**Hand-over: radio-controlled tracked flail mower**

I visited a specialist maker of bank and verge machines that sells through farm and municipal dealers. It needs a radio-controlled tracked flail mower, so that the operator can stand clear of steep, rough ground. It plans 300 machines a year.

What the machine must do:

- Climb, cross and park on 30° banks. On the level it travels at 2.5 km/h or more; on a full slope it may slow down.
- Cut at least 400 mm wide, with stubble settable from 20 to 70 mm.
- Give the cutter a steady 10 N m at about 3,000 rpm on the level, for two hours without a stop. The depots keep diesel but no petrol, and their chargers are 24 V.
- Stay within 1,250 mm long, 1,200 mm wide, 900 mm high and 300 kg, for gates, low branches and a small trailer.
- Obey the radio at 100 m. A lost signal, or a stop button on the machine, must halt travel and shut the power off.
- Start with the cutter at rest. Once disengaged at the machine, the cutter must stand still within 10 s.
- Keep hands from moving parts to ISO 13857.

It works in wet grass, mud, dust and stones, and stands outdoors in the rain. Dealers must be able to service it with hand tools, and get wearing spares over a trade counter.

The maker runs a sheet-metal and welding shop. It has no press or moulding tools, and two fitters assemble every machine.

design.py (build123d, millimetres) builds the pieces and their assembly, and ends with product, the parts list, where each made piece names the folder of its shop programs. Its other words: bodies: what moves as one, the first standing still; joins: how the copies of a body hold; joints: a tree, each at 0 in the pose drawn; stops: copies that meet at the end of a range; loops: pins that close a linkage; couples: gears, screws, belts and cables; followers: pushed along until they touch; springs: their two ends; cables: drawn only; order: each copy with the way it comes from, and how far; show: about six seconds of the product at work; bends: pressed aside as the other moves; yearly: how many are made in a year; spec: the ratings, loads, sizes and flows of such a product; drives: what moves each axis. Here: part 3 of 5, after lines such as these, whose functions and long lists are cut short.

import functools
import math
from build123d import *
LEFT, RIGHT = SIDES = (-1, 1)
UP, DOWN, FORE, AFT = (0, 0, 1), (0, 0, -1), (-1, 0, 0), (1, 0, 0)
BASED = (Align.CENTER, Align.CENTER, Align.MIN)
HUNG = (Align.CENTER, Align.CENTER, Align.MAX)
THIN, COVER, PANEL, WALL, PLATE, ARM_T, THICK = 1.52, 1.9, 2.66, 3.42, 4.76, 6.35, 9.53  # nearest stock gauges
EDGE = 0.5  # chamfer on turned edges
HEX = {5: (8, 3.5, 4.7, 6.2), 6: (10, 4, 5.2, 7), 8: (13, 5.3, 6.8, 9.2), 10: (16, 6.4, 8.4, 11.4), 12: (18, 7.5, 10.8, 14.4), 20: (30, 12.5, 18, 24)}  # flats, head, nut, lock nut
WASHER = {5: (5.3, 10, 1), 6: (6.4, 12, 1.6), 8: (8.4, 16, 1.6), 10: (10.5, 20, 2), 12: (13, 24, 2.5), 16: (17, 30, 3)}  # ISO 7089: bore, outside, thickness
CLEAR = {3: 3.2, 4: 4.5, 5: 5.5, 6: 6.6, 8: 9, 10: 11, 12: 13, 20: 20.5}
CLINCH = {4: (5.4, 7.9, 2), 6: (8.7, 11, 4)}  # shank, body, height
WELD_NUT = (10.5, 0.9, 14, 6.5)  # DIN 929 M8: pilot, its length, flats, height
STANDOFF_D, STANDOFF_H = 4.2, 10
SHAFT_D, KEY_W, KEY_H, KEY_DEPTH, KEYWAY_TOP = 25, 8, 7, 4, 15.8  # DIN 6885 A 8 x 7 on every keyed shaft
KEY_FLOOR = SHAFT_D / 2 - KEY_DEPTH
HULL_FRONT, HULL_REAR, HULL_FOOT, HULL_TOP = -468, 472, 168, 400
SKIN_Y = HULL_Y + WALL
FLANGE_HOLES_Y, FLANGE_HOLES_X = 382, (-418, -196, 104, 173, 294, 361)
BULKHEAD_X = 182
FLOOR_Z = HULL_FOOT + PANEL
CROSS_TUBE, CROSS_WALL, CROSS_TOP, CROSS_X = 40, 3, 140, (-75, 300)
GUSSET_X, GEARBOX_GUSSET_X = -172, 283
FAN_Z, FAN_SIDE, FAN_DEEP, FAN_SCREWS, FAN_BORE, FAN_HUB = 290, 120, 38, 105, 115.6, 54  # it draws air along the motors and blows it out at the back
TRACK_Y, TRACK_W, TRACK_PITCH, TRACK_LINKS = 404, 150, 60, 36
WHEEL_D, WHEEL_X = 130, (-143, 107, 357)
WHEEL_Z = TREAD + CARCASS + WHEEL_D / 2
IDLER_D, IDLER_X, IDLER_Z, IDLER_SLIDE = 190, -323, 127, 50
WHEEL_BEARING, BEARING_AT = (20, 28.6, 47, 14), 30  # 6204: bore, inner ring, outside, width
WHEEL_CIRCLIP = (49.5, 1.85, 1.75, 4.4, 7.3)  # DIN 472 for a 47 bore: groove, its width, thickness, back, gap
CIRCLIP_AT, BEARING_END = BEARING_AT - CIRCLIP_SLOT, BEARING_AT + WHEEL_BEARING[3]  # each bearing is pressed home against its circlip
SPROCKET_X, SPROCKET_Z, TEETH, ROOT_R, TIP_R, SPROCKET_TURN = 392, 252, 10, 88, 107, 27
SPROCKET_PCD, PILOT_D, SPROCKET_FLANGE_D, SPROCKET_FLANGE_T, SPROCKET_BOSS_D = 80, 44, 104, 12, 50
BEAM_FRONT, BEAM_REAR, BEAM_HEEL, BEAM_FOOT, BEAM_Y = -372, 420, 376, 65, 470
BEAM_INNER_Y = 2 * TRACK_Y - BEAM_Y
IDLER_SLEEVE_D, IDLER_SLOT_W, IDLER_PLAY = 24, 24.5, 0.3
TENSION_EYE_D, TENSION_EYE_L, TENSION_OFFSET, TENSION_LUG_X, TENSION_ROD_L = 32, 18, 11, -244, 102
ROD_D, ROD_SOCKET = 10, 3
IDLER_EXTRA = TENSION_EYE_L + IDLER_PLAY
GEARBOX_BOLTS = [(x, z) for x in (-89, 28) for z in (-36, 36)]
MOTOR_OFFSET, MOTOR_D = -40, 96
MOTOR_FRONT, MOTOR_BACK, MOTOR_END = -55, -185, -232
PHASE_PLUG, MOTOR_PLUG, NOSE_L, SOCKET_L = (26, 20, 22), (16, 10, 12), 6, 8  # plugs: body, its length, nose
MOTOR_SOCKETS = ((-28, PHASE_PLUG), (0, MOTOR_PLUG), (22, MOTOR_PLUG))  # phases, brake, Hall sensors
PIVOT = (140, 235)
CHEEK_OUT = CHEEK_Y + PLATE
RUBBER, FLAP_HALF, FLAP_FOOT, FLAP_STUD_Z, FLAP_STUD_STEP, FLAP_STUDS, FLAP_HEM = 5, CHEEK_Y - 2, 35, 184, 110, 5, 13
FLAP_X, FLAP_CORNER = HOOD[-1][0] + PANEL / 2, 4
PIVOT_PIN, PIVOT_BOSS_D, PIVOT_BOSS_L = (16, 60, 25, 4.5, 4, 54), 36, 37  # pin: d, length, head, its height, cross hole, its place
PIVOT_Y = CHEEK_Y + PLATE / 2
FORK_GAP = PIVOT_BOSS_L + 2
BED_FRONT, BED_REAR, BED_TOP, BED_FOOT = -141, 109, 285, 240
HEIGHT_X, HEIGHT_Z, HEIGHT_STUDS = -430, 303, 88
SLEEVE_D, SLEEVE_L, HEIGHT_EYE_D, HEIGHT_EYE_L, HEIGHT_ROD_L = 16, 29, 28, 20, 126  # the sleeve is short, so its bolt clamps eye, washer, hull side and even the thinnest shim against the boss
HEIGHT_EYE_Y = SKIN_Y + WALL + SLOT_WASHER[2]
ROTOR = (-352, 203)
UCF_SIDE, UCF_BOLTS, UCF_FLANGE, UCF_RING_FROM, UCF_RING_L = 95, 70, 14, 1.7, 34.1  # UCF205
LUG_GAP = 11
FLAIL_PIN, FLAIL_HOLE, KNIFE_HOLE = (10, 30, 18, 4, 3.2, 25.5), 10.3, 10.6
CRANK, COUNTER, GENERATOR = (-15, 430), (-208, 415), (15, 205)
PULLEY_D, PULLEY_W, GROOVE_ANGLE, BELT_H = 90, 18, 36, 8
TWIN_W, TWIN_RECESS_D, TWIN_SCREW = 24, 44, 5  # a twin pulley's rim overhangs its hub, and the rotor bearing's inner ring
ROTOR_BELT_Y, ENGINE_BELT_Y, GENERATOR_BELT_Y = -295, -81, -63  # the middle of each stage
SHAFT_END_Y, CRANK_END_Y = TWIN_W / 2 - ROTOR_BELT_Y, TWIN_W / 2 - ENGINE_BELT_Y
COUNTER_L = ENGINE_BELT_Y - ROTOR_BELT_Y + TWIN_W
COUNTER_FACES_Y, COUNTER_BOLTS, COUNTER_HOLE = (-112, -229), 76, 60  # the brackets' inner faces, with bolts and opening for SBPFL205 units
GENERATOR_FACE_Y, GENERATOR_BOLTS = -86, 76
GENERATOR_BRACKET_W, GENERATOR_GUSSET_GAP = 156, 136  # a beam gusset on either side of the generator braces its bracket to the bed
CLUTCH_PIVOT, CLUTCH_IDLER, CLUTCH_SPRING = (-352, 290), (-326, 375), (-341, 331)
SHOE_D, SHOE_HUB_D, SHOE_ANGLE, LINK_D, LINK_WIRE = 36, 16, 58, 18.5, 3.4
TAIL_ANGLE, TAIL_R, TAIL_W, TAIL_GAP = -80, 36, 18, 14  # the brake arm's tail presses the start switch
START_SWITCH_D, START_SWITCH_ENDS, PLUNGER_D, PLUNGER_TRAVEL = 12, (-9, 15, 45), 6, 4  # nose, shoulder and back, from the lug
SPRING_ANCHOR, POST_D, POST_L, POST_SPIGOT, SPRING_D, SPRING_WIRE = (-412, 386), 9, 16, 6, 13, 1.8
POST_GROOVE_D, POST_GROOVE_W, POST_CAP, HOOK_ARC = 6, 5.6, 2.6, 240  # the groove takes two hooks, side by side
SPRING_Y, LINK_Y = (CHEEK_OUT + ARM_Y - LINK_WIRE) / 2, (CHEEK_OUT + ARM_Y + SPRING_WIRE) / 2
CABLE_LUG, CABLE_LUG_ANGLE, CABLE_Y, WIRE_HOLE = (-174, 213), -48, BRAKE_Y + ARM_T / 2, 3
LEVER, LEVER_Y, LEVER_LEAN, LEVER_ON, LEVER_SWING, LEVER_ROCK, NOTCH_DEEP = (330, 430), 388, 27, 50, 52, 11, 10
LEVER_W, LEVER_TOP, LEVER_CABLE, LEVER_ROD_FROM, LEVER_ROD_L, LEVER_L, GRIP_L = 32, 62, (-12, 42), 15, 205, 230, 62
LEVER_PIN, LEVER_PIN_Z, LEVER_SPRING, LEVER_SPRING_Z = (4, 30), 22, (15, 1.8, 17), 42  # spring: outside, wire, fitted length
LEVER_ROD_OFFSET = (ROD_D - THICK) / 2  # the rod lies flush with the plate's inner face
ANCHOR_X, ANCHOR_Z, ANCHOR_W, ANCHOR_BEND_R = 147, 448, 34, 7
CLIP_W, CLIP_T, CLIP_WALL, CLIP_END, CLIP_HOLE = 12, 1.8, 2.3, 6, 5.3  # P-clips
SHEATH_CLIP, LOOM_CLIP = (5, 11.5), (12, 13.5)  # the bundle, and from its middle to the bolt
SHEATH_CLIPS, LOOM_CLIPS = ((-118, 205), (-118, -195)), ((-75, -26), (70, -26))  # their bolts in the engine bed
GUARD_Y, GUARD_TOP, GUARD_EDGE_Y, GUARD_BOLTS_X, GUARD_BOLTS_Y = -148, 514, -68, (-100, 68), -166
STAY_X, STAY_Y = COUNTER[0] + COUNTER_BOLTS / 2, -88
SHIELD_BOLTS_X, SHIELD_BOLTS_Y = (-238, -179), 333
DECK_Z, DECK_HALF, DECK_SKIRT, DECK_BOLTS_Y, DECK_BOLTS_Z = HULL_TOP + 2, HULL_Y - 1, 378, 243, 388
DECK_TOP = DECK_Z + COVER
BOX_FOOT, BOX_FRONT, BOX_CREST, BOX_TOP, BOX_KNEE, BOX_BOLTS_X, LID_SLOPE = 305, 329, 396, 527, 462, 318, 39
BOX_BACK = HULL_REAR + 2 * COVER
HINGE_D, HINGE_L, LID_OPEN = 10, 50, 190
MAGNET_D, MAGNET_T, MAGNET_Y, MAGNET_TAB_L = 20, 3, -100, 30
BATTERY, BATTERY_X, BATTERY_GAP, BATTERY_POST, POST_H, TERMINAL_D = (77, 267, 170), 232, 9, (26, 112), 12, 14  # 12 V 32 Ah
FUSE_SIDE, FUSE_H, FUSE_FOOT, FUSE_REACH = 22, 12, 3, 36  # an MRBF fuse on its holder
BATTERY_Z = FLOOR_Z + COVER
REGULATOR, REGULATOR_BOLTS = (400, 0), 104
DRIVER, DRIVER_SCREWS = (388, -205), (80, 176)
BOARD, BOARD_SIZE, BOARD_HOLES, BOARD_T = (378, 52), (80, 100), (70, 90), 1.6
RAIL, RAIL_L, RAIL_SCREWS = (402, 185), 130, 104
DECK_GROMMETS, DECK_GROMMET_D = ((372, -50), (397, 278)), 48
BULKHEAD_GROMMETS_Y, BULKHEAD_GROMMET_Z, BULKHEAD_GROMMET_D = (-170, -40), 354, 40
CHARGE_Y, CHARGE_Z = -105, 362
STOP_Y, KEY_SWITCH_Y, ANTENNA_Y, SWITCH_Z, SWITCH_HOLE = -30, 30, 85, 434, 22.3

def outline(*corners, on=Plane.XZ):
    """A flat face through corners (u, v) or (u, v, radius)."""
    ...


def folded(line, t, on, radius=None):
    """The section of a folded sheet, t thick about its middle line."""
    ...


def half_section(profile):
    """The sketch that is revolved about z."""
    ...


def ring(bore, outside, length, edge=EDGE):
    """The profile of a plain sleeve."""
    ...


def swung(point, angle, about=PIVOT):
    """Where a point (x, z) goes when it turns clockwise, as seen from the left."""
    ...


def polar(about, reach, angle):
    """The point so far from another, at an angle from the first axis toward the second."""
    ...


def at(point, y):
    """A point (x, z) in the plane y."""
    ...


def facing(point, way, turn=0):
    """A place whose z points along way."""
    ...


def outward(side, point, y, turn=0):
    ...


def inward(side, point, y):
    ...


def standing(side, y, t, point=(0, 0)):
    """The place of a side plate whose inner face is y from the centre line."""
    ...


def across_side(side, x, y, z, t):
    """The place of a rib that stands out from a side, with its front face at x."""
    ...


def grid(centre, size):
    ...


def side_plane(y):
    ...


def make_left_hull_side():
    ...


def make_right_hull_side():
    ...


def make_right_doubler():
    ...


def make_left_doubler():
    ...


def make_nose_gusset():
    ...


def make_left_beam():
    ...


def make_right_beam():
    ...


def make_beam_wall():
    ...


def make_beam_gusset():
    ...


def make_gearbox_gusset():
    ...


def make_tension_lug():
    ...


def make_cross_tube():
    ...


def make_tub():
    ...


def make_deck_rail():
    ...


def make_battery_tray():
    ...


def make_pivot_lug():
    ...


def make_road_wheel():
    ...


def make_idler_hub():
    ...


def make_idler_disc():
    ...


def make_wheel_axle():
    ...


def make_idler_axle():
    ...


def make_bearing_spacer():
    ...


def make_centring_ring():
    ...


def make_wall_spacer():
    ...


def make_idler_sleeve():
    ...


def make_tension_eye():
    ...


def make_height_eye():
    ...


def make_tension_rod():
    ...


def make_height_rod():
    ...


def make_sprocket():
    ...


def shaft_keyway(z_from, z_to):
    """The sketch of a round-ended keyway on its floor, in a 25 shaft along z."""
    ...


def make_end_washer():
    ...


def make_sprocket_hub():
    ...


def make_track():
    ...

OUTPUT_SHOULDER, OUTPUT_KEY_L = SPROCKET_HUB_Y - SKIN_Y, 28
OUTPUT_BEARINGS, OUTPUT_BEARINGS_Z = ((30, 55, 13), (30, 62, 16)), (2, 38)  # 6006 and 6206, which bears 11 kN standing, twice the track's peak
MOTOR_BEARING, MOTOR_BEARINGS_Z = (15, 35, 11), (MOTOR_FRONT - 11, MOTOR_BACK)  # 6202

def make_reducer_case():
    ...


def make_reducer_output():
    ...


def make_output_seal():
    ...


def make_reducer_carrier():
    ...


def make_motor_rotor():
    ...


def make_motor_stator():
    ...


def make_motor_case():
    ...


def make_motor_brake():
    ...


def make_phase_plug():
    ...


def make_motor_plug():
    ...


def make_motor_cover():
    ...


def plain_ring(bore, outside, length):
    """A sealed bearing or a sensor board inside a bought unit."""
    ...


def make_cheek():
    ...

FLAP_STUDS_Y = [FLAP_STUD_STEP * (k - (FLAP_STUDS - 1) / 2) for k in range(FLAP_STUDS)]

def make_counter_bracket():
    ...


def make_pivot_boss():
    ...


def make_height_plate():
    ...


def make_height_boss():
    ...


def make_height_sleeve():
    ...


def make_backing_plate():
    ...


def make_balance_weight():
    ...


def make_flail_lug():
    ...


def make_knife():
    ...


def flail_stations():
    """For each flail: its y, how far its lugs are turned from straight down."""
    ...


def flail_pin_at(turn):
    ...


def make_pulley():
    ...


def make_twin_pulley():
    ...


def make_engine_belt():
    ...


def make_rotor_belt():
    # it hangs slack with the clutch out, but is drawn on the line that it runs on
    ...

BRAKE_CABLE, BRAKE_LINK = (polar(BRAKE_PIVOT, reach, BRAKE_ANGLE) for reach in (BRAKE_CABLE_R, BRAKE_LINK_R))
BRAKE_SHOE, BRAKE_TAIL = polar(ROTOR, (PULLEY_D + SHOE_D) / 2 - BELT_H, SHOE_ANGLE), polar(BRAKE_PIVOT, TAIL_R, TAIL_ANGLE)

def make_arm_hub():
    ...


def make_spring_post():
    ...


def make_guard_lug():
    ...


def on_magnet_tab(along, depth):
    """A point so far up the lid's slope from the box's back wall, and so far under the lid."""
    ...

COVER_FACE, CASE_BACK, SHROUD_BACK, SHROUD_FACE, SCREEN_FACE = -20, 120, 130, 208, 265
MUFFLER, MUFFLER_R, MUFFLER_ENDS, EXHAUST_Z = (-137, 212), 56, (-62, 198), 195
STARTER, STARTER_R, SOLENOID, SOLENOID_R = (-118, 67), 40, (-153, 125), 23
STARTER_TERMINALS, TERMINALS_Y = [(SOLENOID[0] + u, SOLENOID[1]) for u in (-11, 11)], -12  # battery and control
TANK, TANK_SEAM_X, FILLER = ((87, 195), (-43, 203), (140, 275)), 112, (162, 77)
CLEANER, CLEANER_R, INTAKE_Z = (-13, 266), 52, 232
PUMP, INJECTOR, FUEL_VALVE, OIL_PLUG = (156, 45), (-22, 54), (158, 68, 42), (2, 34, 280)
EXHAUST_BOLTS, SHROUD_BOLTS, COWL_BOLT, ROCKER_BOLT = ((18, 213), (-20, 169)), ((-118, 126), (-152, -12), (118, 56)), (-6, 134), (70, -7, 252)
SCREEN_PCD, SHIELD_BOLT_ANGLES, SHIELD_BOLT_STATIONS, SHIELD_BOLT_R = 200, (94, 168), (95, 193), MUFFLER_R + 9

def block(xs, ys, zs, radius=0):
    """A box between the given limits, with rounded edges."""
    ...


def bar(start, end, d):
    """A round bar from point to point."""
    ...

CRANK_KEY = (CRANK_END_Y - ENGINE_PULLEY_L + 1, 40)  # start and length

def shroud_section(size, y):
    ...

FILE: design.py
def make_fan_shroud():
    with BuildPart() as shroud:
        loft([shroud_section(size, y) for size, y in ((1, SHROUD_BACK), (0.99, 165), (0.96, 180), (0.88, 195), (0.8, SHROUD_FACE - 4))], ruled=True)
        add(bar((0, 180, 0), (0, SHROUD_FACE, 0), 226))
        extrude(outline((-62, 90, 6), (50, 90, 6), (42, 160, 10), (-54, 160, 10), on=side_plane(SHROUD_FACE - 2)), 30)
        add([bar(at(p, 160), at(p, 190), 15) for p in SHROUD_BOLTS])
        add([bar(at(p, 190), at(p, SHROUD_FACE), 16) for p in SHROUD_BOLTS], mode=Mode.SUBTRACT)
        add(block((-44, 44), (SHROUD_FACE - 4, SHROUD_FACE), (118, 128)), mode=Mode.SUBTRACT)  # pressed recess
        add(bar((0, SHROUD_BACK, 0), (0, 190, 0), 218), mode=Mode.SUBTRACT)
    return shroud.part


def make_air_screen():
    deep = SCREEN_FACE - SHROUD_FACE
    with BuildPart() as screen:  # fixed, in place of a recoil starter; z points to the machine's right
        revolve(outline((0, 0), (108, 0), (108, 3), (92, 3, 3), (87, deep - 2, 16), (46, deep - 2), (44, deep), (0, deep)), Axis.Z)
        with PolarLocations(90, 40):  # air inlets
            with Locations(*[(0, 0, z) for z in (11, 19, 27, 35)]):
                Box(12, 7, 5, mode=Mode.SUBTRACT)
    return screen.part


def make_fuel_tank():
    xs, ys, zs = TANK
    with BuildPart() as tank:
        add(block(xs, ys, zs, 17))
        seam = [(y + 5 * u, z + 5 * v, 20) for (y, u), (z, v) in (((ys[0], -1), (zs[0], -1)), ((ys[1], 1), (zs[0], -1)), ((ys[1], 1), (zs[1], 1)),
                                                                  ((ys[0], -1), (zs[1], 1)))]
        extrude(outline(*seam, on=Plane.YZ.offset(TANK_SEAM_X - 2)), 4)
        add([bar((*FILLER, zs[1] - 5), (*FILLER, zs[1] + 8), 48), bar((150, 150, zs[0] + 2), (150, 150, zs[0] - 16), 20)])
        add([bar((150, 150, zs[0] - 10), (158, 170, zs[0] - 10), 9), bar((157, 167, zs[0] - 10), (160, 167, zs[0] - 32), 5)])  # fuel cock
    return tank.part


def make_fuel_cap():
    with BuildPart() as cap:
        revolve(outline((0, 0), (30, 0), (30, 20, 4), (0, 23)), Axis.Z)
        with PolarLocations(31, 12):
            Cylinder(3, 24, align=BASED, mode=Mode.SUBTRACT)
    return cap.part


MUFFLER_AXIS = facing(at(MUFFLER, MUFFLER_ENDS[1]), (0, -1, 0))
SHIELD_BOLTS = [Location((0, 0, z), (0, 0, angle)) * facing((SHIELD_BOLT_R, 0, 0), AFT) for angle in SHIELD_BOLT_ANGLES for z in SHIELD_BOLT_STATIONS]


def make_muffler():
    length, r = MUFFLER_ENDS[1] - MUFFLER_ENDS[0], MUFFLER_R
    end = [(0, 2), (20, 2), (22, 0), (25, 2), (31, 2), (33, 0), (36, 2), (r - 5, 2), (r - 3, 0), (r, 0)]
    with BuildPart() as drum:
        revolve(outline(*end, *[(u, length - v) for u, v in reversed(end)]), Axis.Z)
        with BuildSketch(Plane.XY.offset(6)):  # heat shield
            SlotArc(Edge.make_circle(r + 8, start_angle=48, end_angle=186), 2)
        extrude(amount=length - 12)
        with BuildSketch(Plane.XY.offset(85)):
            SlotArc(Edge.make_circle(r + 8, start_angle=180, end_angle=212), 2)
        extrude(amount=length - 91)
        for angle, places in ((78, range(5)), (110, (0, 1, 3, 4)), (144, range(5)), (194, (2, 3, 4))):
            with Locations(*[Location((0, 0, 42 + 44 * k), (0, 0, angle)) * facing((r + 4, 0, 0), AFT) for k in places]):
                Cylinder(8.5, 8, align=BASED, mode=Mode.SUBTRACT)
        with Locations(*[place * Location((0, 0, EDGE)) for place in SHIELD_BOLTS]):
            Cylinder(5.5, SHIELD_BOLT_R - r + 2, align=HUNG)  # the shield's bosses
        with Locations(Location((0, 0, 55), (0, 0, 200)) * facing((r - 8, 0, 0), AFT)):  # tail pipe
            Cylinder(17, 36, align=BASED)
            with Locations((0, 0, 10)):
                Cylinder(15, 30, align=BASED, mode=Mode.SUBTRACT)
    with BuildPart() as muffler:
        with Locations(MUFFLER_AXIS):
            add(drum.part)
        add(bar((MUFFLER[0] + 30, -25, EXHAUST_Z), (-4, -25, EXHAUST_Z), 42))
        with Locations((-4, -25, EXHAUST_Z)):
            Sphere(20.5)
        extrude(outline((-60, 172, 6), (-20, 164, 14), (30, 196, 14), (30, 226, 12), (-60, 226), (-100, 250), (-104, 236), (-66, 212),
                        on=side_plane(-3.5)), 8)  # flange and strap
        add([bar(at(p, -5), at(p, -14), 13) for p in EXHAUST_BOLTS])
        add(bar((-4, -20, EXHAUST_Z), (-4, 0, EXHAUST_Z), 38))
    return muffler.part


def make_air_cleaner():
    r = CLEANER_R
    with BuildPart() as cleaner:
        revolve(outline((0, 145), (r - 2, 145, 4), (r - 2, 186), (r + 4, 187, 1), (r + 4, 196, 1), (r, 197), (r, 278, 5), (20, 279), (20, 295),
                        (r - 3, 295, 4), (r - 3, 336),
                        (r + 5, 336), (r + 5, 339), (r - 8, 342), (28, 355, 20), (0, 357)), Axis.Z)
        for turn, z in ((0, 296), (180, 296), (80, 186), (260, 186)):  # spring clips
            clip = Plane.XZ.rotated((0, 0, turn))
            extrude(outline((r - 6, z + 4), (r + 5, z - 2, 2), (r + 12, z + 24, 8), (r + 6, z + 46, 3), (r - 6, z + 44), on=clip), 5, both=True)
        add([bar((0, 0, INTAKE_Z), (0, SHROUD_BACK - CLEANER[1], INTAKE_Z), 46),
             block((-32, 32), (CASE_BACK - CLEANER[1], SHROUD_BACK + 2 - CLEANER[1]), (INTAKE_Z - 28, INTAKE_Z + 26), 4)])
    return cleaner.part


def make_starter_motor():
    with BuildPart() as starter:
        add([bar(at(STARTER, -22), at(STARTER, 6), 2 * STARTER_R), bar(at(STARTER, -27), at(STARTER, 0), 24),
             bar(at(STARTER, 0), at(STARTER, CASE_BACK), 2 * STARTER_R - 6)])
        fillet(starter.edges().filter_by(GeomType.CIRCLE).filter_by(lambda e: e.radius > STARTER_R - 1).sort_by(Axis.Y)[0], 5)
        add([bar(at(STARTER, 64), at(STARTER, CASE_BACK), 2 * STARTER_R), bar(at(SOLENOID, 20), at(SOLENOID, 108), 2 * SOLENOID_R)])
        extrude(outline(swung(SOLENOID, 20, STARTER), swung(SOLENOID, -20, STARTER), STARTER, on=side_plane(104)), 36)
    return starter.part


def make_solenoid_cap():
    with BuildPart() as cap:
        add(bar(at(SOLENOID, 2), at(SOLENOID, 20), 2 * SOLENOID_R))
        add([bar(at(p, 4), at(p, TERMINALS_Y), 10) for p in STARTER_TERMINALS])
    return cap.part


def make_cylinder_cowl():
    with BuildPart() as cowl:
        extrude(outline((-68, 92, 4), (-12, 99, 10), (26, 116, 14), (26, 162, 3), (-68, 162, 3), on=side_plane(0)), 18)
        fillet(cowl.edges().group_by(Axis.Y)[0], 2.5)
        extrude(outline((-60, 106, 3), (-14, 110, 8), (14, 124, 8), (14, 152, 5), (-60, 152, 3), on=side_plane(-16)), 5, mode=Mode.SUBTRACT)
        add(bar(at(COWL_BOLT, -10), at(COWL_BOLT, -18), 16))
    return cowl.part


def make_injection_pipe():
    points = [(*PUMP, 104), (*PUMP, 126), (172, -18, 126), (94, -30, 116), (34, -24, 244), (-12, -14, 252), (-12, INJECTOR[1], 252)]
    with BuildPart() as pipe:
        with BuildLine() as path:
            FilletPolyline(*points, radius=12)
        with BuildSketch(Plane(points[0])):
            Circle(3)
        sweep(path=path.line)
    return pipe.part


def make_decompressor():
    with BuildPart() as lever:
        extrude(outline((6, 260, 5), (18, 254, 5), (38, 288, 4), (26, 298, 4), on=side_plane(2)), 5)
    return lever.part


def make_fuel_valve():
    with BuildPart() as valve:  # shuts the fuel off when it has no current
        revolve(outline((0, 0), (12, 0), (12, 8), (16, 8, 2), (16, 46, 3), (0, 46)), Axis.Z)
    return valve.part


def make_dipstick():
    with BuildPart() as cap:
        revolve(outline((0, 0), (12, 0), (12, 5, 1), (0, 5)), Axis.Z)
        extrude(outline((-7, 4), (7, 4), (11, 24, 4), (-11, 24, 4)), 2, both=True)
    return cap.part


def make_flange_head(flats):
    with BuildPart() as head:
        add(hexagon(flats, 0.7 * flats))
        Cylinder(0.65 * flats, 1.2, align=BASED)
    return head.part


def make_oil_plug():
    with BuildPart() as plug:
        revolve(outline((0, 0), (6, 0), (6, 4), (9, 4, 1), (9, 13, 2), (0, 13)), Axis.Z)
    return plug.part


# ---------------------------------------------------------------- other bought units

GENERATOR_L, GENERATOR_GLAND = 104, -90
GENERATOR_SHAFT_L = GENERATOR_BELT_Y + PULLEY_W / 2 - GENERATOR_FACE_Y


def make_generator_case():
    with BuildPart() as case:  # z = 0 on its flange, the shaft along +z
        revolve(half_section([(SHAFT_D + 0.1, 0), (128, 0, 2), (128, -GENERATOR_L, 6), (0, -GENERATOR_L), (0, 6 - GENERATOR_L),
                              (SHAFT_D + 0.1, 6 - GENERATOR_L),
                              (SHAFT_D + 0.1, -82), (72, -82), (72, -20), (SHAFT_D + 0.1, -20)]), Axis.Z)
        with Locations((0, 0, -GENERATOR_L / 2 - 4)):
            with PolarLocations(64, 24):
                Box(10, 5, 60, mode=Mode.SUBTRACT)
        with GridLocations(GENERATOR_BOLTS, GENERATOR_BOLTS, 2, 2):
            Hole(8 / 2, 17)
        add(bar((56, 0, GENERATOR_GLAND), (72, 0, GENERATOR_GLAND), 14))  # cable gland
    return case.part


def make_generator_rotor():
    with BuildPart() as rotor:
        revolve(half_section([(0, 8 - GENERATOR_L), (SHAFT_D, 8 - GENERATOR_L), (SHAFT_D, -80), (70, -80), (70, -22), (SHAFT_D, -22),
                              (SHAFT_D, GENERATOR_SHAFT_L, 1), (0, GENERATOR_SHAFT_L)]), Axis.Z)
        extrude(shaft_keyway(GENERATOR_SHAFT_L - PULLEY_W, GENERATOR_SHAFT_L + KEY_W), KEY_H, mode=Mode.SUBTRACT)
    return rotor.part


INSERT_RIM, GRUB_ANGLE, GRUB_END, GRUB_L = 33.7, 120, 5, 6  # a 205 insert's inner ring and its two grub screws
SB_RING_FROM, SB_RING_L, SB_FLANGE = -5.5, 27, 4


def make_rotor_bearing_housing():
    with BuildPart() as housing:  # UCF205, with the insert's outer ring
        with BuildSketch():
            RectangleRounded(UCF_SIDE, UCF_SIDE, (UCF_SIDE - UCF_BOLTS) / 2)
        extrude(amount=UCF_FLANGE)
        fillet(housing.edges().group_by(Axis.Z)[-1], 1.5)
        revolve(half_section([(0, UCF_FLANGE), (67, UCF_FLANGE), (62, 27), (0, 27)]), Axis.Z)
        add(bar((-28, 0, 21), (-42, 0, 21), 6))  # grease nipple
        revolve(half_section([(0, 0), (76, 0), (76, 7), (INSERT_RIM + 0.1, 7), (INSERT_RIM + 0.1, 24.5), (50, 24.5), (50, 27), (0, 27)]), Axis.Z,
                mode=Mode.SUBTRACT)
        with GridLocations(UCF_BOLTS, UCF_BOLTS, 2, 2):
            Hole(6)
    return housing.part


def insert_ring(length):
    with BuildPart() as inner:
        revolve(half_section(ring(SHAFT_D, INSERT_RIM, length, 0.6)), Axis.Z)
        with Locations((0, 0, length - GRUB_END)):
            with PolarLocations(INSERT_RIM / 2, 2, angular_range=2 * GRUB_ANGLE):
                Cylinder(6 / 2, SHAFT_D / 2, rotation=(0, 90, 0), mode=Mode.SUBTRACT)
    return inner.part


def make_counter_bearing_housing():
    with BuildPart() as housing:  # SBPFL205, with the insert's outer ring
        with BuildSketch():
            Circle(35.5)
            SlotCenterToCenter(COUNTER_BOLTS, 19)
            with GridLocations(COUNTER_BOLTS, 0, 2, 1):
                Circle(CLEAR[8] / 2, mode=Mode.SUBTRACT)
        extrude(amount=SB_FLANGE)
        revolve(outline((0, -7), (26.5, -7, 1), (29, 0), (29, SB_FLANGE), (26.5, 11, 1), (0, 11)), Axis.Z)
        Hole(INSERT_RIM / 2 + 0.05)
    return housing.part


def make_bearing_outer(size):
    _, rim, outside, wide = size
    with BuildPart() as outer:
        Cylinder(outside / 2, wide, align=BASED)
        Hole(rim / 2 + 0.05)
        with Locations((0, 0, 0), (0, 0, wide)):  # the seals lie a little deep
            Cylinder(0.43 * outside, 0.6, mode=Mode.SUBTRACT)
    return outer.part


def make_bearing_inner(size):
    bore, rim, _, wide = size
    with BuildPart() as inner:
        Cylinder(rim / 2, wide, align=BASED)
        Hole(bore / 2)
    return inner.part


def make_circlip(size):
    groove, _, thick, back, gap = size
    with BuildPart() as clip:
        with BuildSketch():
            Circle(groove / 2)
            with Locations((0, -0.2 * back)):
                Circle(groove / 2 - 0.8 * back, mode=Mode.SUBTRACT)
            with Locations(*[(side * (gap / 2 + 2.5), 4.4 - groove / 2) for side in SIDES]):  # eyes for the pliers
                Circle(2.8)
                Circle(1.25, mode=Mode.SUBTRACT)
            Rectangle(gap, groove, align=(Align.CENTER, Align.MAX), mode=Mode.SUBTRACT)
        extrude(amount=thick)
    return clip.part


def make_hinge_half(pinned):
    length = (HINGE_L - 0.6) / 2
    with BuildPart() as half:  # z = 0 is the joint between the halves
        revolve(outline((0, 0.3), (HINGE_D / 2, 0.3), (HINGE_D / 2, 0.3 + length, 3), (0, 0.3 + length)), Axis.Z)
        Cylinder(3 if pinned else 3.1, 36 if pinned else 38, mode=Mode.ADD if pinned else Mode.SUBTRACT)
    return half.part


def make_grip():
    bore = ROD_D - 0.5  # it stretches over the rod
    with BuildPart() as grip:
        revolve(outline((bore / 2, 0), (6.5, 0, 1), (8, GRIP_L, 3), (0, GRIP_L), (0, GRIP_L - 10), (bore / 2, GRIP_L - 10)), Axis.Z)
    return grip.part


def make_cable_adjuster():
    with BuildPart() as adjuster:  # the sheath seats in its head, at +z
        revolve(half_section([(2.8, -16), (6, -16, EDGE), (6, 16), (9, 16), (9, 30, EDGE), (6, 30), (6, 20), (2.8, 20)]), Axis.Z)
    return adjuster.part


def make_battery():
    wide, long, high = BATTERY
    with BuildPart() as battery:
        Box(wide, long, high, align=BASED)
        fillet(battery.edges().filter_by(Axis.Z), 4)
        with Locations(*[(BATTERY_POST[0], side * BATTERY_POST[1], high) for side in SIDES]):
            Cylinder(TERMINAL_D / 2, POST_H, align=BASED)
            Cylinder(6 / 2, POST_H, align=BASED, mode=Mode.SUBTRACT)
    return battery.part


def make_terminal_boot():
    with BuildPart() as boot:  # z = 0 on the post's top; the leads leave at +x
        add(block((-12, 16), (-12, 12), (2 - POST_H, 11), 2))
        add([block((-10, 16), (-10, 10), (-1, 9)), block((0, 16), (-4, 4), (-POST_H, 0))], mode=Mode.SUBTRACT)
        Cylinder(TERMINAL_D / 2 - 0.2, POST_H, align=HUNG, mode=Mode.SUBTRACT)
    return boot.part


def make_terminal_fuse():
    half = FUSE_SIDE / 2
    with BuildPart() as fuse:  # its foot is bolted on the plus post; the fuse and the leads sit on an insulated stud beside it
        add(block((1 - half, half - 1), (-FUSE_REACH, half - 1), (0, FUSE_FOOT)))
        Hole(CLEAR[6] / 2)
        with Locations((0, -FUSE_REACH, FUSE_FOOT)):
            Box(FUSE_SIDE, FUSE_SIDE, 2 * FUSE_H - 2)
            Cylinder(TERMINAL_D / 2, FUSE_H + 17, align=BASED)
    return fuse.part


def make_fuse_cover():
    half, top = FUSE_SIDE / 2, FUSE_FOOT + FUSE_H + 11
    with BuildPart() as cover:  # its socket grips the stud's nut
        add(block((-half - 2, half + 2), (-FUSE_REACH - half - 2, half + 2), (-8, top + 8), 1.5))
        add([block((-half, half), (-FUSE_REACH - half, half), (-8, top)), bar((0, -FUSE_REACH, top), (0, -FUSE_REACH, top + 6), TERMINAL_D - 0.4),
             block((0, FUSE_SIDE), (1 - FUSE_REACH - half, half - FUSE_REACH - 1), (-8, top))], mode=Mode.SUBTRACT)
    return cover.part


def make_start_switch():
    nose, shoulder, back = START_SWITCH_ENDS
    with BuildPart() as switch:  # z = 0 on its lug
        revolve(half_section([(0, 2), (PLUNGER_D + 0.1, 2), (PLUNGER_D + 0.1, nose), (START_SWITCH_D, nose, EDGE), (START_SWITCH_D, shoulder),
                              (20, shoulder, 1), (20, back, 1), (0, back)]), Axis.Z)
    return switch.part


def make_switch_plunger():
    with BuildPart() as plunger:  # as the brake arm holds it in
        revolve(outline((0, -TAIL_GAP), (PLUNGER_D / 2, -TAIL_GAP, 2), (PLUNGER_D / 2, 0), (0, 0)), Axis.Z)
    return plunger.part


def make_fan_frame():
    with BuildPart() as frame:  # z = 0 on its outlet
        with BuildSketch(Plane.XY, Plane.XY.offset(FAN_DEEP - 5)):
            RectangleRounded(FAN_SIDE, FAN_SIDE, 6)
        extrude(amount=5)
        Cylinder(FAN_SIDE / 2 - 0.2, FAN_DEEP, align=BASED)
        Hole(FAN_BORE / 2)
        Cylinder(FAN_HUB / 2, 4.5, align=BASED)
        with PolarLocations(0, 2, angular_range=180):
            Box(FAN_BORE + 1, 4.5, 4.5, align=BASED)
        with GridLocations(FAN_SCREWS, FAN_SCREWS, 2, 2):
            Hole(4.3 / 2)
    return frame.part


def make_fan_rotor():
    with BuildPart() as rotor:
        with Locations((0, 0, FAN_DEEP / 2 + 2)):
            Cylinder(FAN_HUB / 2, FAN_DEEP - 6)
            with PolarLocations(FAN_BORE / 4 + 6, 5):
                Box(FAN_BORE / 2 - 10, 40, 1.5, rotation=(45, 0, 0))
            Cylinder(FAN_BORE / 2 - 1.5, FAN_DEEP, mode=Mode.INTERSECT)
    return rotor.part


def make_regulator():
    with BuildPart() as regulator:
        Box(100, REGULATOR_BOLTS + 20, 4, align=BASED)
        Box(100, 80, 22, align=BASED)
        with GridLocations(0, 11, 1, 8):
            Box(100, 3, 42, align=BASED)
        with GridLocations(0, REGULATOR_BOLTS, 1, 2):
            Hole(CLEAR[6] / 2)
        add([block((-62, -48), (y - 9, y + 9), (5, 21), 2) for y in (-22, 22)])  # plugs: three phases in, 28 V out
    return regulator.part


def make_driver():
    with BuildPart() as driver:
        Box(100, DRIVER_SCREWS[1] + 14, 3, align=BASED)
        add(block((-50, 50), (-80, 56), (1, 52), 2))
        with Locations((0, -22, 52)):  # fan grille
            for radius in (30, 22, 14):
                Cylinder(radius, 8, mode=Mode.SUBTRACT)
                Cylinder(radius - 5, 4, align=HUNG)
            with PolarLocations(0, 2, angular_range=180):
                Box(62, 3, 4, align=HUNG)
        with Locations((0, -80, 26)):
            with GridLocations(9, 0, 9, 1):
                Box(5, 10, 34, mode=Mode.SUBTRACT)
        add(block((-49, 49), (50, 76), (1, 44), 1))  # terminals for supply, phases, Hall sensors and signals
        with GridLocations(*DRIVER_SCREWS, 2, 2):
            Hole(CLEAR[4] / 2)
    return driver.part


RAIL_H = 7.5


def make_din_rail():
    with BuildPart() as rail:  # EN 60715, 35 x 7.5
        extrude(folded(((-17.5, 7), (-13, 7), (-13, 0.5), (13, 0.5), (13, 7), (17.5, 7)), 1, Plane.YZ, 0.5), RAIL_L / 2, both=True)
        with GridLocations(RAIL_SCREWS, 0, 2, 1):
            Hole(CLEAR[4] / 2)
    return rail.part


def rail_unit(wide, long, high, toggles=0):
    """A contactor, breaker or fuse block that clips on the rail."""
    with BuildPart() as unit:
        extrude(outline((-long / 2, 4), (long / 2, 4), (long / 2, 0.7 * high), (22, 0.7 * high), (22, high), (-22, high), (-22, 0.7 * high),
                        (-long / 2, 0.7 * high), on=Plane.YZ), wide / 2, both=True)
        extrude(outline((-16.5, 0), (16.5, 0), (16.5, RAIL_H - 1), (17.5, RAIL_H - 1), (17.5, RAIL_H), (-17.5, RAIL_H), (-17.5, RAIL_H - 1),
                        (-16.5, RAIL_H - 1), on=Plane.YZ), wide, both=True, mode=Mode.SUBTRACT)
        with Locations((0, 0, 0.7 * high)):
            with GridLocations(wide / 2, long - 16, 2, 2):
                Hole(3, 6)  # terminal screws
        if toggles:
            with Locations((0, 4, high)):
                Box(wide - 6, 8, 8, align=BASED)
    return unit.part


def make_receiver():
    with BuildPart() as receiver:
        add([block((-13, 13), (-34, 24), (0, 15), 2), bar((0, 18, 12), (0, 18, 19), 6)])  # with its stop relay and antenna socket
    return receiver.part


def make_grommet(hole, panel, leads=()):
    """It is open, or has a skin that is pierced for each lead (x, y, diameter)."""
    with BuildPart() as grommet:
        revolve(half_section([(hole - 6, -2), (hole + 4, -2, 0.8), (hole + 4, 0), (hole, 0), (hole, panel), (hole + 4, panel),
                              (hole + 4, panel + 2, 0.8), (hole - 6, panel + 2)]), Axis.Z)
        if leads:
            with BuildSketch(Plane.XY.offset(-2)):
                Circle(hole / 2)
                for x, y, d in leads:
                    with Locations((x, y)):
                        Circle(d / 2 + 0.1, mode=Mode.SUBTRACT)
            extrude(amount=1)
    return grommet.part


def make_p_clip(size):
    """Its bolt stands on the origin, and the bundle runs along y at -x."""
    d, reach = size
    with BuildPart() as clip:  # band and lining as one
        extrude(outline((-reach, -CLIP_W / 2), (CLIP_END, -CLIP_W / 2, 4), (CLIP_END, CLIP_W / 2, 4), (-reach, CLIP_W / 2), on=Plane.XY), CLIP_T)
        Hole(CLIP_HOLE / 2)
        with Locations(facing((-reach, 0, d / 2 + CLIP_WALL), (0, 1, 0))):
            Cylinder(d / 2 + CLIP_WALL, CLIP_W + 2.4)
            Hole(d / 2 + 0.1)
    return clip.part


def make_magnet():
    with BuildPart() as magnet:
        Cylinder(MAGNET_D / 2, MAGNET_T, align=BASED)
        chamfer(magnet.edges().filter_by(GeomType.CIRCLE), 0.2)
    return magnet.part


def panel_unit(head):
    """A switch, socket or antenna with an M22 barrel; z = 0 is the panel's face, and head its profile in front."""
    with BuildPart() as unit:
        revolve(half_section([(0, -13), (22, -13), (22, 0), *head]), Axis.Z)
    return unit.part


def make_stop_button():
    return panel_unit([(29.5, 0), (29.5, 11, 1), (18, 11), (18, 20), (40, 20, 1.5), (40, 33), (26, 39), (0, 39)])


def make_key_switch():
    with BuildPart() as switch:
        add(panel_unit([(30, 0), (30, 9, 1.5), (0, 9)]))
        extrude(outline((-4, 8), (4, 8), (4, 22), (12, 22, 4), (12, 42, 7), (-12, 42, 7), (-12, 22, 4), (-4, 22)), 1, both=True)
    return switch.part


def make_antenna():
    return panel_unit([(44, 0), (44, 8), (36, 14), (0, 14)])  # outside the steel box


def make_charging_socket():
    return panel_unit([(30, 0), (30, 4), (26, 4), (26, 10), (30, 10, 1), (30, 24, 2), (0, 24)])


def make_panel_nut():
    with BuildPart() as nut:
        Cylinder(14.5, 6, align=BASED)
        with PolarLocations(14.5, 12):
            Cylinder(1.4, 6, align=BASED, mode=Mode.SUBTRACT)
        Hole(22 / 2)
    return nut.part


def make_contact_block():
    with BuildPart() as contacts:
        add([block((-15, 15), (-15, 15), (-19, -13)), block((-19, 19), (-10, 10), (-45, -18), 1)])
    return contacts.part


# ---------------------------------------------------------------- fasteners

def hexagon(flats, height):
    """A hexagon on z = 0 with its corners chamfered."""
    corner = flats / math.sqrt(3)
    with BuildPart() as prism:
        with BuildSketch():
            RegularPolygon(corner, 6)
        extrude(amount=height)
        rise = (corner + 0.1 - flats / 2) * 0.6
        revolve(outline((0, 0), (flats / 2, 0), (corner + 0.1, rise), (corner + 0.1, height - rise), (flats / 2, height), (0, height)), Axis.Z,
                mode=Mode.INTERSECT)
    return prism.part


@functools.cache
def make_bolt(d, length):
    with BuildPart() as bolt:
        add(hexagon(*HEX[d][:2]))
        revolve(half_section([(0, -length), (d, -length, 0.6), (d, 0), (0, 0)]), Axis.Z)
    return bolt.part


@functools.cache
def make_nut(d, height=None):
    with BuildPart() as nut:
        add(hexagon(HEX[d][0], height or HEX[d][2]))
        Hole(d / 2)
    return nut.part


@functools.cache
def make_lock_nut(d):
    flats, _, height, total = HEX[d]
    with BuildPart() as nut:
        add(hexagon(flats, height))
        revolve(half_section([(0, height), (0.94 * flats, height), (0.94 * flats, total, 0.07 * flats), (0, total)]), Axis.Z)
        Hole(d / 2)
    return nut.part


@functools.cache
def make_washer(bore, outside, thickness):
    with BuildPart() as washer:
        Cylinder(outside / 2, thickness, align=BASED)
        Hole(bore / 2)
    return washer.part


def make_pan_screw(d, length):
    head, height = {3: (5.6, 2.4), 4: (8, 3.1)}[d]
    with BuildPart() as screw:
        revolve(outline((0, -length), (d / 2, -length), (d / 2, 0), (head / 2, 0), (head / 2, height, 0.45 * height), (0, height)), Axis.Z)
        with Locations((0, 0, height)):
            with PolarLocations(0, 2, angular_range=180):
                Box(d, 0.2 * d, height, mode=Mode.SUBTRACT)
    return screw.part


def make_button_screw(length):
    with BuildPart() as screw:  # ISO 7380 M6
        revolve(outline((0, -length), (3, -length), (3, 0), (5.25, 0), (5.25, 0.5), (3.6, 2.6, 4), (2.1, 3.3), (0, 3.3)), Axis.Z)
        with BuildSketch(Plane.XY.offset(3.3)):
            RegularPolygon(4 / math.sqrt(3), 6)
        extrude(amount=-2.1, mode=Mode.SUBTRACT)
    return screw.part


def make_tapping_screw():
    with BuildPart() as screw:  # pan head, 5.5 x 13
        revolve(outline((0, -13), (0.55, -13), (2.75, -8.6), (2.75, 0), (5.2, 0), (5.2, 4.5, 2), (0, 4.5)), Axis.Z)
        with Locations((0, 0, 4.5)):
            with PolarLocations(0, 2, angular_range=180):
                Box(5, 1.1, 4.5, mode=Mode.SUBTRACT)
    return screw.part


def make_set_screw(length, d=6):
    with BuildPart() as screw:
        revolve(half_section([(0, -length), (d, -length, 0.6), (d, 0), (0, 0)]), Axis.Z)
        with BuildSketch():
            RegularPolygon(d / 2 / math.sqrt(3), 6)
        extrude(amount=-0.39 * length, mode=Mode.SUBTRACT)
    return screw.part


@functools.cache
def make_clinch_nut(d):
    shank, body, height = CLINCH[d]
    with BuildPart() as nut:
        revolve(half_section([(d, -0.9), (shank, -0.9), (shank, 0), (body, 0), (body, height), (d, height)]), Axis.Z)
    return nut.part


def make_weld_nut():
    pilot, long, flats, height = WELD_NUT
    with BuildPart() as nut:
        add(hexagon(flats, height))
        Cylinder(pilot / 2, long, align=HUNG)
        Hole(8 / 2)
    return nut.part


def make_weld_stud():
    with BuildPart() as stud:
        revolve(half_section([(0, 0), (9, 0), (9, 1), (8, 1), (8, 25, 0.6), (0, 25)]), Axis.Z)
    return stud.part


def make_key(length, square_end=False):
    """It lies as in its shaft, whose axis is z, from z = 0 on."""
    with BuildPart() as key:
        extrude(shaft_keyway(0, length + KEY_W * square_end), KEY_H)
        if square_end:
            split(bisect_by=Plane.XY.offset(length), keep=Keep.BOTTOM)
    return key.part


def make_clevis_pin(size):
    d, length, head, height, hole, place = size
    with BuildPart() as pin:
        revolve(half_section([(0, -length), (d, -length, d / 8), (d, 0), (head, 0), (head, height, 1), (0, height)]), Axis.Z)
        with Locations(facing((0, 0, -place), AFT)):
            Hole(hole / 2)
    return pin.part


def make_split_pin(size):
    """As fitted in its clevis pin, with the legs opened."""
    d, _, _, _, hole, place = size
    wire = hole - 0.4
    with BuildPart() as pin:
        add(bar((-d / 2 - wire / 2, 0, -place), (d / 2 + wire / 2, 0, -place), wire))
        with Locations((d / 2 + 1.1 * wire, 0, -place)):
            Torus(0.75 * wire, 0.3 * wire)
        add([bar((-d / 2 - 0.4 * wire, 0, -place), (-d / 2 - 1.6 * wire, side * 2.4 * wire, -place), 0.6 * wire) for side in SIDES])
    return pin.part


# ---------------------------------------------------------------- where the copies stand; left comes before right

IDLER, SPROCKET, MOTOR, HEIGHT = (IDLER_X, IDLER_Z), (SPROCKET_X, SPROCKET_Z), (SPROCKET_X + MOTOR_OFFSET, SPROCKET_Z), (HEIGHT_X, HEIGHT_Z)
ROAD_WHEELS = [(side, (x, WHEEL_Z)) for side in SIDES for x in WHEEL_X]
IDLERS = [(side, IDLER) for side in SIDES]
WHEELS = ROAD_WHEELS + IDLERS
TENSIONERS = [(side, out, y) for side in SIDES for out, y in ((-1, BEAM_INNER_Y), (1, BEAM_Y))]
TENSION_ROD_X = IDLER_X + TENSION_EYE_D / 2 - ROD_SOCKET
SPROCKET_BOLTS = [swung((SPROCKET_X + SPROCKET_PCD / 2, SPROCKET_Z), 90 * k - SPROCKET_TURN, SPROCKET) for k in range(4)]
GEARBOX_POINTS = [(SPROCKET_X + x, SPROCKET_Z + z) for x, z in GEARBOX_BOLTS]
FORK_IN, FORK_OUT = PIVOT_Y - FORK_GAP / 2 - PLATE, PIVOT_Y + FORK_GAP / 2 + PLATE
STUDS = [(side, (HEIGHT_X + end * HEIGHT_STUDS / 2, HEIGHT_Z)) for side in SIDES for end in SIDES]
HEIGHT_EYE_END = HEIGHT_EYE_Y + HEIGHT_EYE_L
ROTOR_BOLTS = [(side, point) for side in SIDES for point in grid(ROTOR, (UCF_BOLTS, UCF_BOLTS))]
SHELF_BOLTS = [(side, point) for side, point in ROTOR_BOLTS if side == LEFT and point[1] < ROTOR[1]]
FLAP_PLACE = facing((FLAP_X, 0, FLAP_STUD_Z), AFT)
FLAP_SEATS = [FLAP_PLACE * Location((y, 0, 0)) for y in FLAP_STUDS_Y]
COUNTER_UNITS = [facing(at(COUNTER, y), (0, way, 0)) for y, way in zip(COUNTER_FACES_Y, SIDES)]
COUNTER_POINTS = [unit * Location((end * COUNTER_BOLTS / 2, 0, 0)) for unit in COUNTER_UNITS for end in SIDES]
GENERATOR_POINTS = grid(GENERATOR, (GENERATOR_BOLTS, GENERATOR_BOLTS))
GENERATOR_GUSSETS = [Location(Plane((GENERATOR[0] + end * GENERATOR_GUSSET_GAP / 2 + PLATE * (end > 0), GENERATOR_FACE_Y, BED_TOP - PLATE),
                                    x_dir=DOWN, z_dir=(0, -1, 0))) for end in SIDES]
TWIN_PULLEYS = [outward(LEFT, COUNTER, SHAFT_END_Y - COUNTER_L), inward(LEFT, COUNTER, SHAFT_END_Y), inward(LEFT, ROTOR, SHAFT_END_Y)]
GENERATOR_PULLEY = outward(LEFT, GENERATOR, -GENERATOR_BELT_Y - PULLEY_W / 2)
ENGINE, CRANK_PULLEY = Location(at(CRANK, 0)), outward(LEFT, CRANK, CRANK_KEY[0] - 1)
ENGINE_SCREWS = [ENGINE * place for place in (
    *[facing(at(point, y), (0, -1, 0)) for point, y in (*[(point, -14) for point in EXHAUST_BOLTS], (COWL_BOLT, -18))],
    *[facing(at(point, 190), (0, 1, 0)) for point in SHROUD_BOLTS],
    *[facing(at(polar((0, 0), SCREEN_PCD / 2, 45 + 90 * k), SHROUD_FACE + 3), (0, 1, 0)) for k in range(4)],
    *[MUFFLER_AXIS * place * Location((0, 0, EDGE)) for place in SHIELD_BOLTS], Location(ROCKER_BOLT))]
STARTER_SCREWS = [ENGINE * facing(at(polar(STARTER, 27, angle), -22), (0, -1, 0)) for angle in (0, 100, 215)] \
    + [ENGINE * facing(at(polar(SOLENOID, 15, angle), 108), (0, 1, 0)) for angle in (45, 225)]
SET_SCREW_L = 10
SET_SCREW_TOP = KEY_FLOOR + KEY_H + SET_SCREW_L
STATIONS = list(flail_stations())
KNIFE_DROP = (KNIFE_HOLE - FLAIL_PIN[0]) / 2 - 0.05  # a knife hangs on its pin by the top of its hole
FLAIL_PINS = [outward(math.copysign(1, y), flail_pin_at(turn), abs(y) + LUG_GAP / 2 + PLATE, -turn) for y, turn, _ in STATIONS]
INSERTS = [(outward(side, ROTOR, CHEEK_OUT + UCF_RING_FROM), UCF_RING_L)
           for side in SIDES] + [(unit * Location((0, 0, SB_RING_FROM)), SB_RING_L) for unit in COUNTER_UNITS]
GRUBS = [place * Location((0, 0, length - GRUB_END), (0, 0, turn)) * facing((SHAFT_D / 2 + GRUB_L, 0, 0), AFT) for place, length in INSERTS
         for turn in (0, GRUB_ANGLE)]

SPRING_WAY = (Vector(at(CLUTCH_SPRING, 0)) - Vector(at(SPRING_ANCHOR, 0))).normalized()
SPRING_START = Vector(at(SPRING_ANCHOR, -SPRING_Y)) - SPRING_WAY * ((POST_GROOVE_D + SPRING_WIRE) / 2)
LINK_WAY = (Vector(at(BRAKE_LINK, 0)) - Vector(at(CLUTCH_SPRING, 0))).normalized()
LINK_START = Vector(at(CLUTCH_SPRING, -LINK_Y)) - LINK_WAY * ((POST_GROOVE_D + LINK_WIRE) / 2)
CABLE_WAY, SWITCH_WAY = (Vector(at(polar((0, 0), 1, angle), 0)) for angle in (CABLE_LUG_ANGLE, TAIL_ANGLE + 90))
LUG, SWITCH_LUG = (Location(Plane(at(point, -CABLE_Y), x_dir=(0, -1, 0), z_dir=way))
                   for point, way in ((CABLE_LUG, CABLE_WAY), (polar(BRAKE_TAIL, TAIL_W / 2 + TAIL_GAP, TAIL_ANGLE + 90), SWITCH_WAY)))
ADJUSTERS = [LUG, facing((ANCHOR_X + PLATE, FLANGE_HOLES_Y, ANCHOR_Z), FORE)]
LEVER_PLACE = Location(at(LEVER, LEVER_Y), (0, -LEVER_LEAN, 0))
ROD_PLACE = LEVER_PLACE * Location((0, LEVER_ROD_OFFSET, 0))
LEVER_SPRING_SEAT = LEVER_PLACE * facing((0, -THICK / 2 - WASHER[10][2], LEVER_SPRING_Z), (0, -1, 0))
FAN = facing((HULL_REAR - PANEL, 0, FAN_Z), FORE)
BATTERY_Y, BATTERY_TOP = (BATTERY[1] + BATTERY_GAP) / 2, BATTERY_Z + BATTERY[2]
POST_X, POSTS_Y = BATTERY_X + BATTERY_POST[0], [side * BATTERY_Y + end * BATTERY_POST[1] for side in SIDES for end in SIDES]
POST_TOP = BATTERY_TOP + POST_H
FUSE_PLACE = Location((POST_X, POSTS_Y[-1], POST_TOP))
CONTACTOR, BREAKER, FUSES = (54, 84, 66), (36, 80, 66), (36, 70, 50)  # wide, long, high
CONTACTOR_X, BREAKER_X, FUSES_X = 365, 411, 448
STOP_PLACE, KEY_PLACE, ANTENNA_PLACE = (facing((BOX_BACK, y, SWITCH_Z), AFT) for y in (STOP_Y, KEY_SWITCH_Y, ANTENNA_Y))
SOCKET = facing((BULKHEAD_X, CHARGE_Y, CHARGE_Z), FORE)
BULKHEAD_GROMMETS = [facing((BULKHEAD_X, y, BULKHEAD_GROMMET_Z), AFT) for y in BULKHEAD_GROMMETS_Y]
CLIPS = [Location((*point, BED_TOP), (0, 0, 90 * (point in LOOM_CLIPS))) for point in SHEATH_CLIPS + LOOM_CLIPS]
MAGNET_PLACE = Location(at(on_magnet_tab(MAGNET_TAB_L - MAGNET_D / 2, MAGNET_T), MAGNET_Y), (0, LID_SLOPE, 0))

# Bolts with a lock nut: the head's seat, and the grip under it
GUARD_SEATS = [((STAY_X, STAY_Y, GUARD_TOP), COVER + WALL)] + [((x, -SHIELD_BOLTS_Y, HULL_TOP + COVER), COVER + WALL) for x in SHIELD_BOLTS_X]
GATE_SEATS = [((x, FLANGE_HOLES_Y, HULL_TOP + t), t + WALL) for x, t in zip(FLANGE_HOLES_X[-3:], (PLATE, WALL, WALL))]

# Bolts into clinch nuts: the head's seat, and the grip under it
GUARD_FEET = [(Location((x, GUARD_BOLTS_Y, BED_TOP + COVER)), COVER + PLATE) for x in GUARD_BOLTS_X]
DECK_SEATS = [(facing((BULKHEAD_X - COVER, side * DECK_BOLTS_Y, DECK_BOLTS_Z), FORE), COVER + PANEL) for side in SIDES] \
    + [(facing((BOX_BACK, side * DECK_BOLTS_Y, DECK_BOLTS_Z), AFT), 2 * COVER + PANEL) for side in SIDES] \
    + [(Location((BOX_BOLTS_X, side * DECK_BOLTS_Y, DECK_TOP + COVER)), 2 * COVER + PANEL) for side in SIDES] \
    + [(Location((REGULATOR[0], REGULATOR[1] + side * REGULATOR_BOLTS / 2, FLOOR_Z + 4)), 4 + PANEL) for side in SIDES]


def behind(place, depth):
    """The place on the far side of a grip, looking the other way."""
    return place * Location((0, 0, -depth), (180, 0, 0))


def lifted(place, height):
    return place * Location((0, 0, height))


def counter_seats(k):
    """The seats of a countershaft bearing bolt's head and nut; beside the engine belts it is the head that faces the pulley."""
    flange, bracket = lifted(COUNTER_POINTS[k], SB_FLANGE), behind(COUNTER_POINTS[k], PLATE + WALL * (k == 1))
    return (bracket, flange) if k < 2 else (flange, bracket)


def wheel_ends(offset, wheels=WHEELS):
    """Both ends of every wheel, the inboard one first, looking away from its middle."""
    return [facing(at(point, side * (TRACK_Y + out * offset)), (0, side * out, 0)) for side, point in wheels for out in SIDES]


def motor_socket(side, k):
    """The mouth of a socket on a motor's cover."""
    return outward(side, (MOTOR[0] + MOTOR_SOCKETS[k][0], MOTOR[1]), SKIN_Y + MOTOR_END - SOCKET_L)


def on_rod(side, out, y, x, way):
    return facing((x, side * (y + out * (TENSION_OFFSET + IDLER_PLAY)), IDLER_Z), way)


if __name__ == "__main__":
    nose_gusset, beam_wall, beam_gusset, gearbox_gusset = make_nose_gusset(), make_beam_wall(), make_beam_gusset(), make_gearbox_gusset()
    tension_lug, cross_tube, pivot_lug, track = make_tension_lug(), make_cross_tube(), make_pivot_lug(), make_track()
    road_wheel, idler_hub, idler_disc, wheel_axle, idler_axle = make_road_wheel(), make_idler_hub(), make_idler_disc(), make_wheel_axle(), make_idler_axle()
    outer_ring, inner_ring, circlip = make_bearing_outer(WHEEL_BEARING), make_bearing_inner(WHEEL_BEARING), make_circlip(WHEEL_CIRCLIP)
    bearing_spacer, wall_spacer, tension_eye, tension_rod = make_bearing_spacer(), make_wall_spacer(), make_tension_eye(), make_tension_rod()
    idler_sleeve, sprocket, sprocket_hub, sprocket_key, end_washer = make_idler_sleeve(), make_sprocket(), make_sprocket_hub(), make_key(OUTPUT_KEY_L, True), make_end_washer()
    reducer_case, reducer_output, reducer_carrier = make_reducer_case(), make_reducer_output(), make_reducer_carrier()
    motor_rotor, motor_stator, motor_case, motor_brake, motor_cover = make_motor_rotor(), make_motor_stator(), make_motor_case(), make_motor_brake(), make_motor_cover()
    output_bearing, output_seal, motor_bearing, hall_board = plain_ring(*OUTPUT_BEARINGS[1]), make_output_seal(), plain_ring(*MOTOR_BEARING), plain_ring(40, 80, BOARD_T)
    cheek, counter_bracket, pivot_boss, pivot_pin, pivot_split_pin = make_cheek(), make_counter_bracket(), make_pivot_boss(), make_clevis_pin(PIVOT_PIN), make_split_pin(PIVOT_PIN)
    stud, height_plate, height_boss, height_sleeve, height_eye, height_rod = make_weld_stud(), make_height_plate(), make_height_boss(), make_height_sleeve(), make_height_eye(), make_height_rod()
    backing_plate, rotor_housing, rotor_insert = make_backing_plate(), make_rotor_bearing_housing(), insert_ring(UCF_RING_L)
    flail_lug, knife, flail_pin, flail_split_pin = make_flail_lug(), make_knife(), make_clevis_pin(FLAIL_PIN), make_split_pin(FLAIL_PIN)
    counter_housing, counter_insert, pulley, pulley_key = make_counter_bearing_housing(), insert_ring(SB_RING_L), make_pulley(), make_key(PULLEY_W)
    set_screw, grub_screw, twin_screw = make_set_screw(SET_SCREW_L), make_set_screw(GRUB_L), make_set_screw(SET_SCREW_L, TWIN_SCREW)
    twin_pulley, engine_belt, rotor_belt, hub, guard_lug = make_twin_pulley(), make_engine_belt(), make_rotor_belt(), make_arm_hub(), make_guard_lug()
    spring_post, adjuster, battery, hinge_pin, hinge_cap = make_spring_post(), make_cable_adjuster(), make_battery(), make_hinge_half(True), make_hinge_half(False)
    standoff, board_screw, rail_screw = make_washer(3, STANDOFF_D, STANDOFF_H), make_pan_screw(3, 6), make_pan_screw(4, 8)
    deck_grommet, sheath_clip, loom_clip = make_grommet(DECK_GROMMET_D, COVER), make_p_clip(SHEATH_CLIP), make_p_clip(LOOM_CLIP)
    panel_nut, contact_block, boot, fan_screw = make_panel_nut(), make_contact_block(), make_terminal_boot(), make_tapping_screw()
    centring_ring, inner_bearing, motor_plug, weld_nut = make_centring_ring(), plain_ring(*OUTPUT_BEARINGS[0]), make_motor_plug(), make_weld_nut()
    weight, engine_screw, starter_screw, phase_plug = make_balance_weight(), make_flange_head(10), make_flange_head(7), make_phase_plug()

    assembly = Compound(children=[
        Location() * make_tub(),  # Tub
        Location() * make_left_hull_side(),  # Left hull side
        Location() * make_right_hull_side(),  # Right hull side
        standing(LEFT, SKIN_Y, WALL) * make_left_doubler(),  # Left doubler
        standing(RIGHT, SKIN_Y, WALL) * make_right_doubler(),  # Right doubler
        *[across_side(side, HULL_FRONT, SKIN_Y, HULL_TOP - WALL, PLATE) * nose_gusset for side in SIDES],  # Nose gusset
        Location() * make_left_beam(),  # Left beam
        Location() * make_right_beam(),  # Right beam
        *[standing(side, BEAM_INNER_Y, PLATE) * beam_wall for side in SIDES],  # Beam wall
        *[across_side(side, GUSSET_X, SKIN_Y, HULL_FOOT, PLATE) * beam_gusset for side in SIDES],  # Beam gusset
        *[across_side(side, GEARBOX_GUSSET_X, SKIN_Y, HULL_FOOT, PLATE) * gearbox_gusset for side in SIDES],  # Gearbox gusset
        *[across_side(side * out, TENSION_LUG_X, out * y, IDLER_Z, PLATE) * tension_lug for side, out, y in TENSIONERS],  # Tension lug
        *[Location((x, 0, CROSS_TOP - CROSS_TUBE / 2)) * cross_tube for x in CROSS_X],  # Cross tube
        Location() * make_deck_rail(),  # Deck rail
        Location((BATTERY_X, 0, FLOOR_Z)) * make_battery_tray(),  # Battery tray
        *[standing(side, y, PLATE, PIVOT) * pivot_lug for side in SIDES for y in (FORK_IN, FORK_OUT - PLATE)],  # Pivot lug

        *[outward(side, point, TRACK_Y) * road_wheel for side, point in ROAD_WHEELS],  # Road wheel
        *[outward(side, IDLER, TRACK_Y) * idler_hub for side in SIDES],  # Idler hub
        *[outward(side, IDLER, TRACK_Y) * idler_disc for side in SIDES],  # Idler disc
        *[place * outer_ring for place in wheel_ends(BEARING_AT)],  # Wheel bearing outer ring
        *[place * inner_ring for place in wheel_ends(BEARING_AT)],  # Wheel bearing inner ring
        *[place * circlip for place in wheel_ends(BEARING_AT - WHEEL_CIRCLIP[2])],  # Circlip
        *[outward(side, point, TRACK_Y - BEARING_AT) * bearing_spacer for side, point in WHEELS],  # Bearing spacer
        *[outward(side, point, TRACK_Y - RUBBER / 2) * centring_ring for side, point in WHEELS],  # Centring ring
        *[place * wall_spacer for place in wheel_ends(BEARING_END, ROAD_WHEELS)],  # Wall spacer
        *[place * idler_sleeve for place in wheel_ends(BEARING_END, IDLERS)],  # Idler sleeve
        *[outward(side, point, BEAM_INNER_Y) * wheel_axle for side, point in ROAD_WHEELS],  # Wheel axle
        *[outward(side, IDLER, BEAM_INNER_Y - IDLER_EXTRA) * idler_axle for side in SIDES],  # Idler axle
        *[outward(side, point, BEAM_Y + IDLER_EXTRA * (point == IDLER)) * make_lock_nut(20) for side, point in WHEELS],  # Axle lock nut
        *[outward(side * out, IDLER, out * y + IDLER_PLAY) * tension_eye for side, out, y in TENSIONERS],  # Tension eye
        *[on_rod(*where, TENSION_ROD_X, AFT) * tension_rod for where in TENSIONERS],  # Tension rod
        *[on_rod(*where, TENSION_LUG_X, FORE) * make_nut(10) for where in TENSIONERS],  # Tension nut
        *[on_rod(*where, TENSION_LUG_X + PLATE, AFT) * make_nut(10) for where in TENSIONERS],  # Tension jam nut
        *[Location((0, side * TRACK_Y, 0)) * track for side in SIDES],  # Track

        *[outward(side, SPROCKET, SKIN_Y) * reducer_case for side in SIDES],  # Reducer case
        *[outward(side, SPROCKET, SKIN_Y, SPROCKET_TURN) * reducer_output for side in SIDES],  # Reducer output
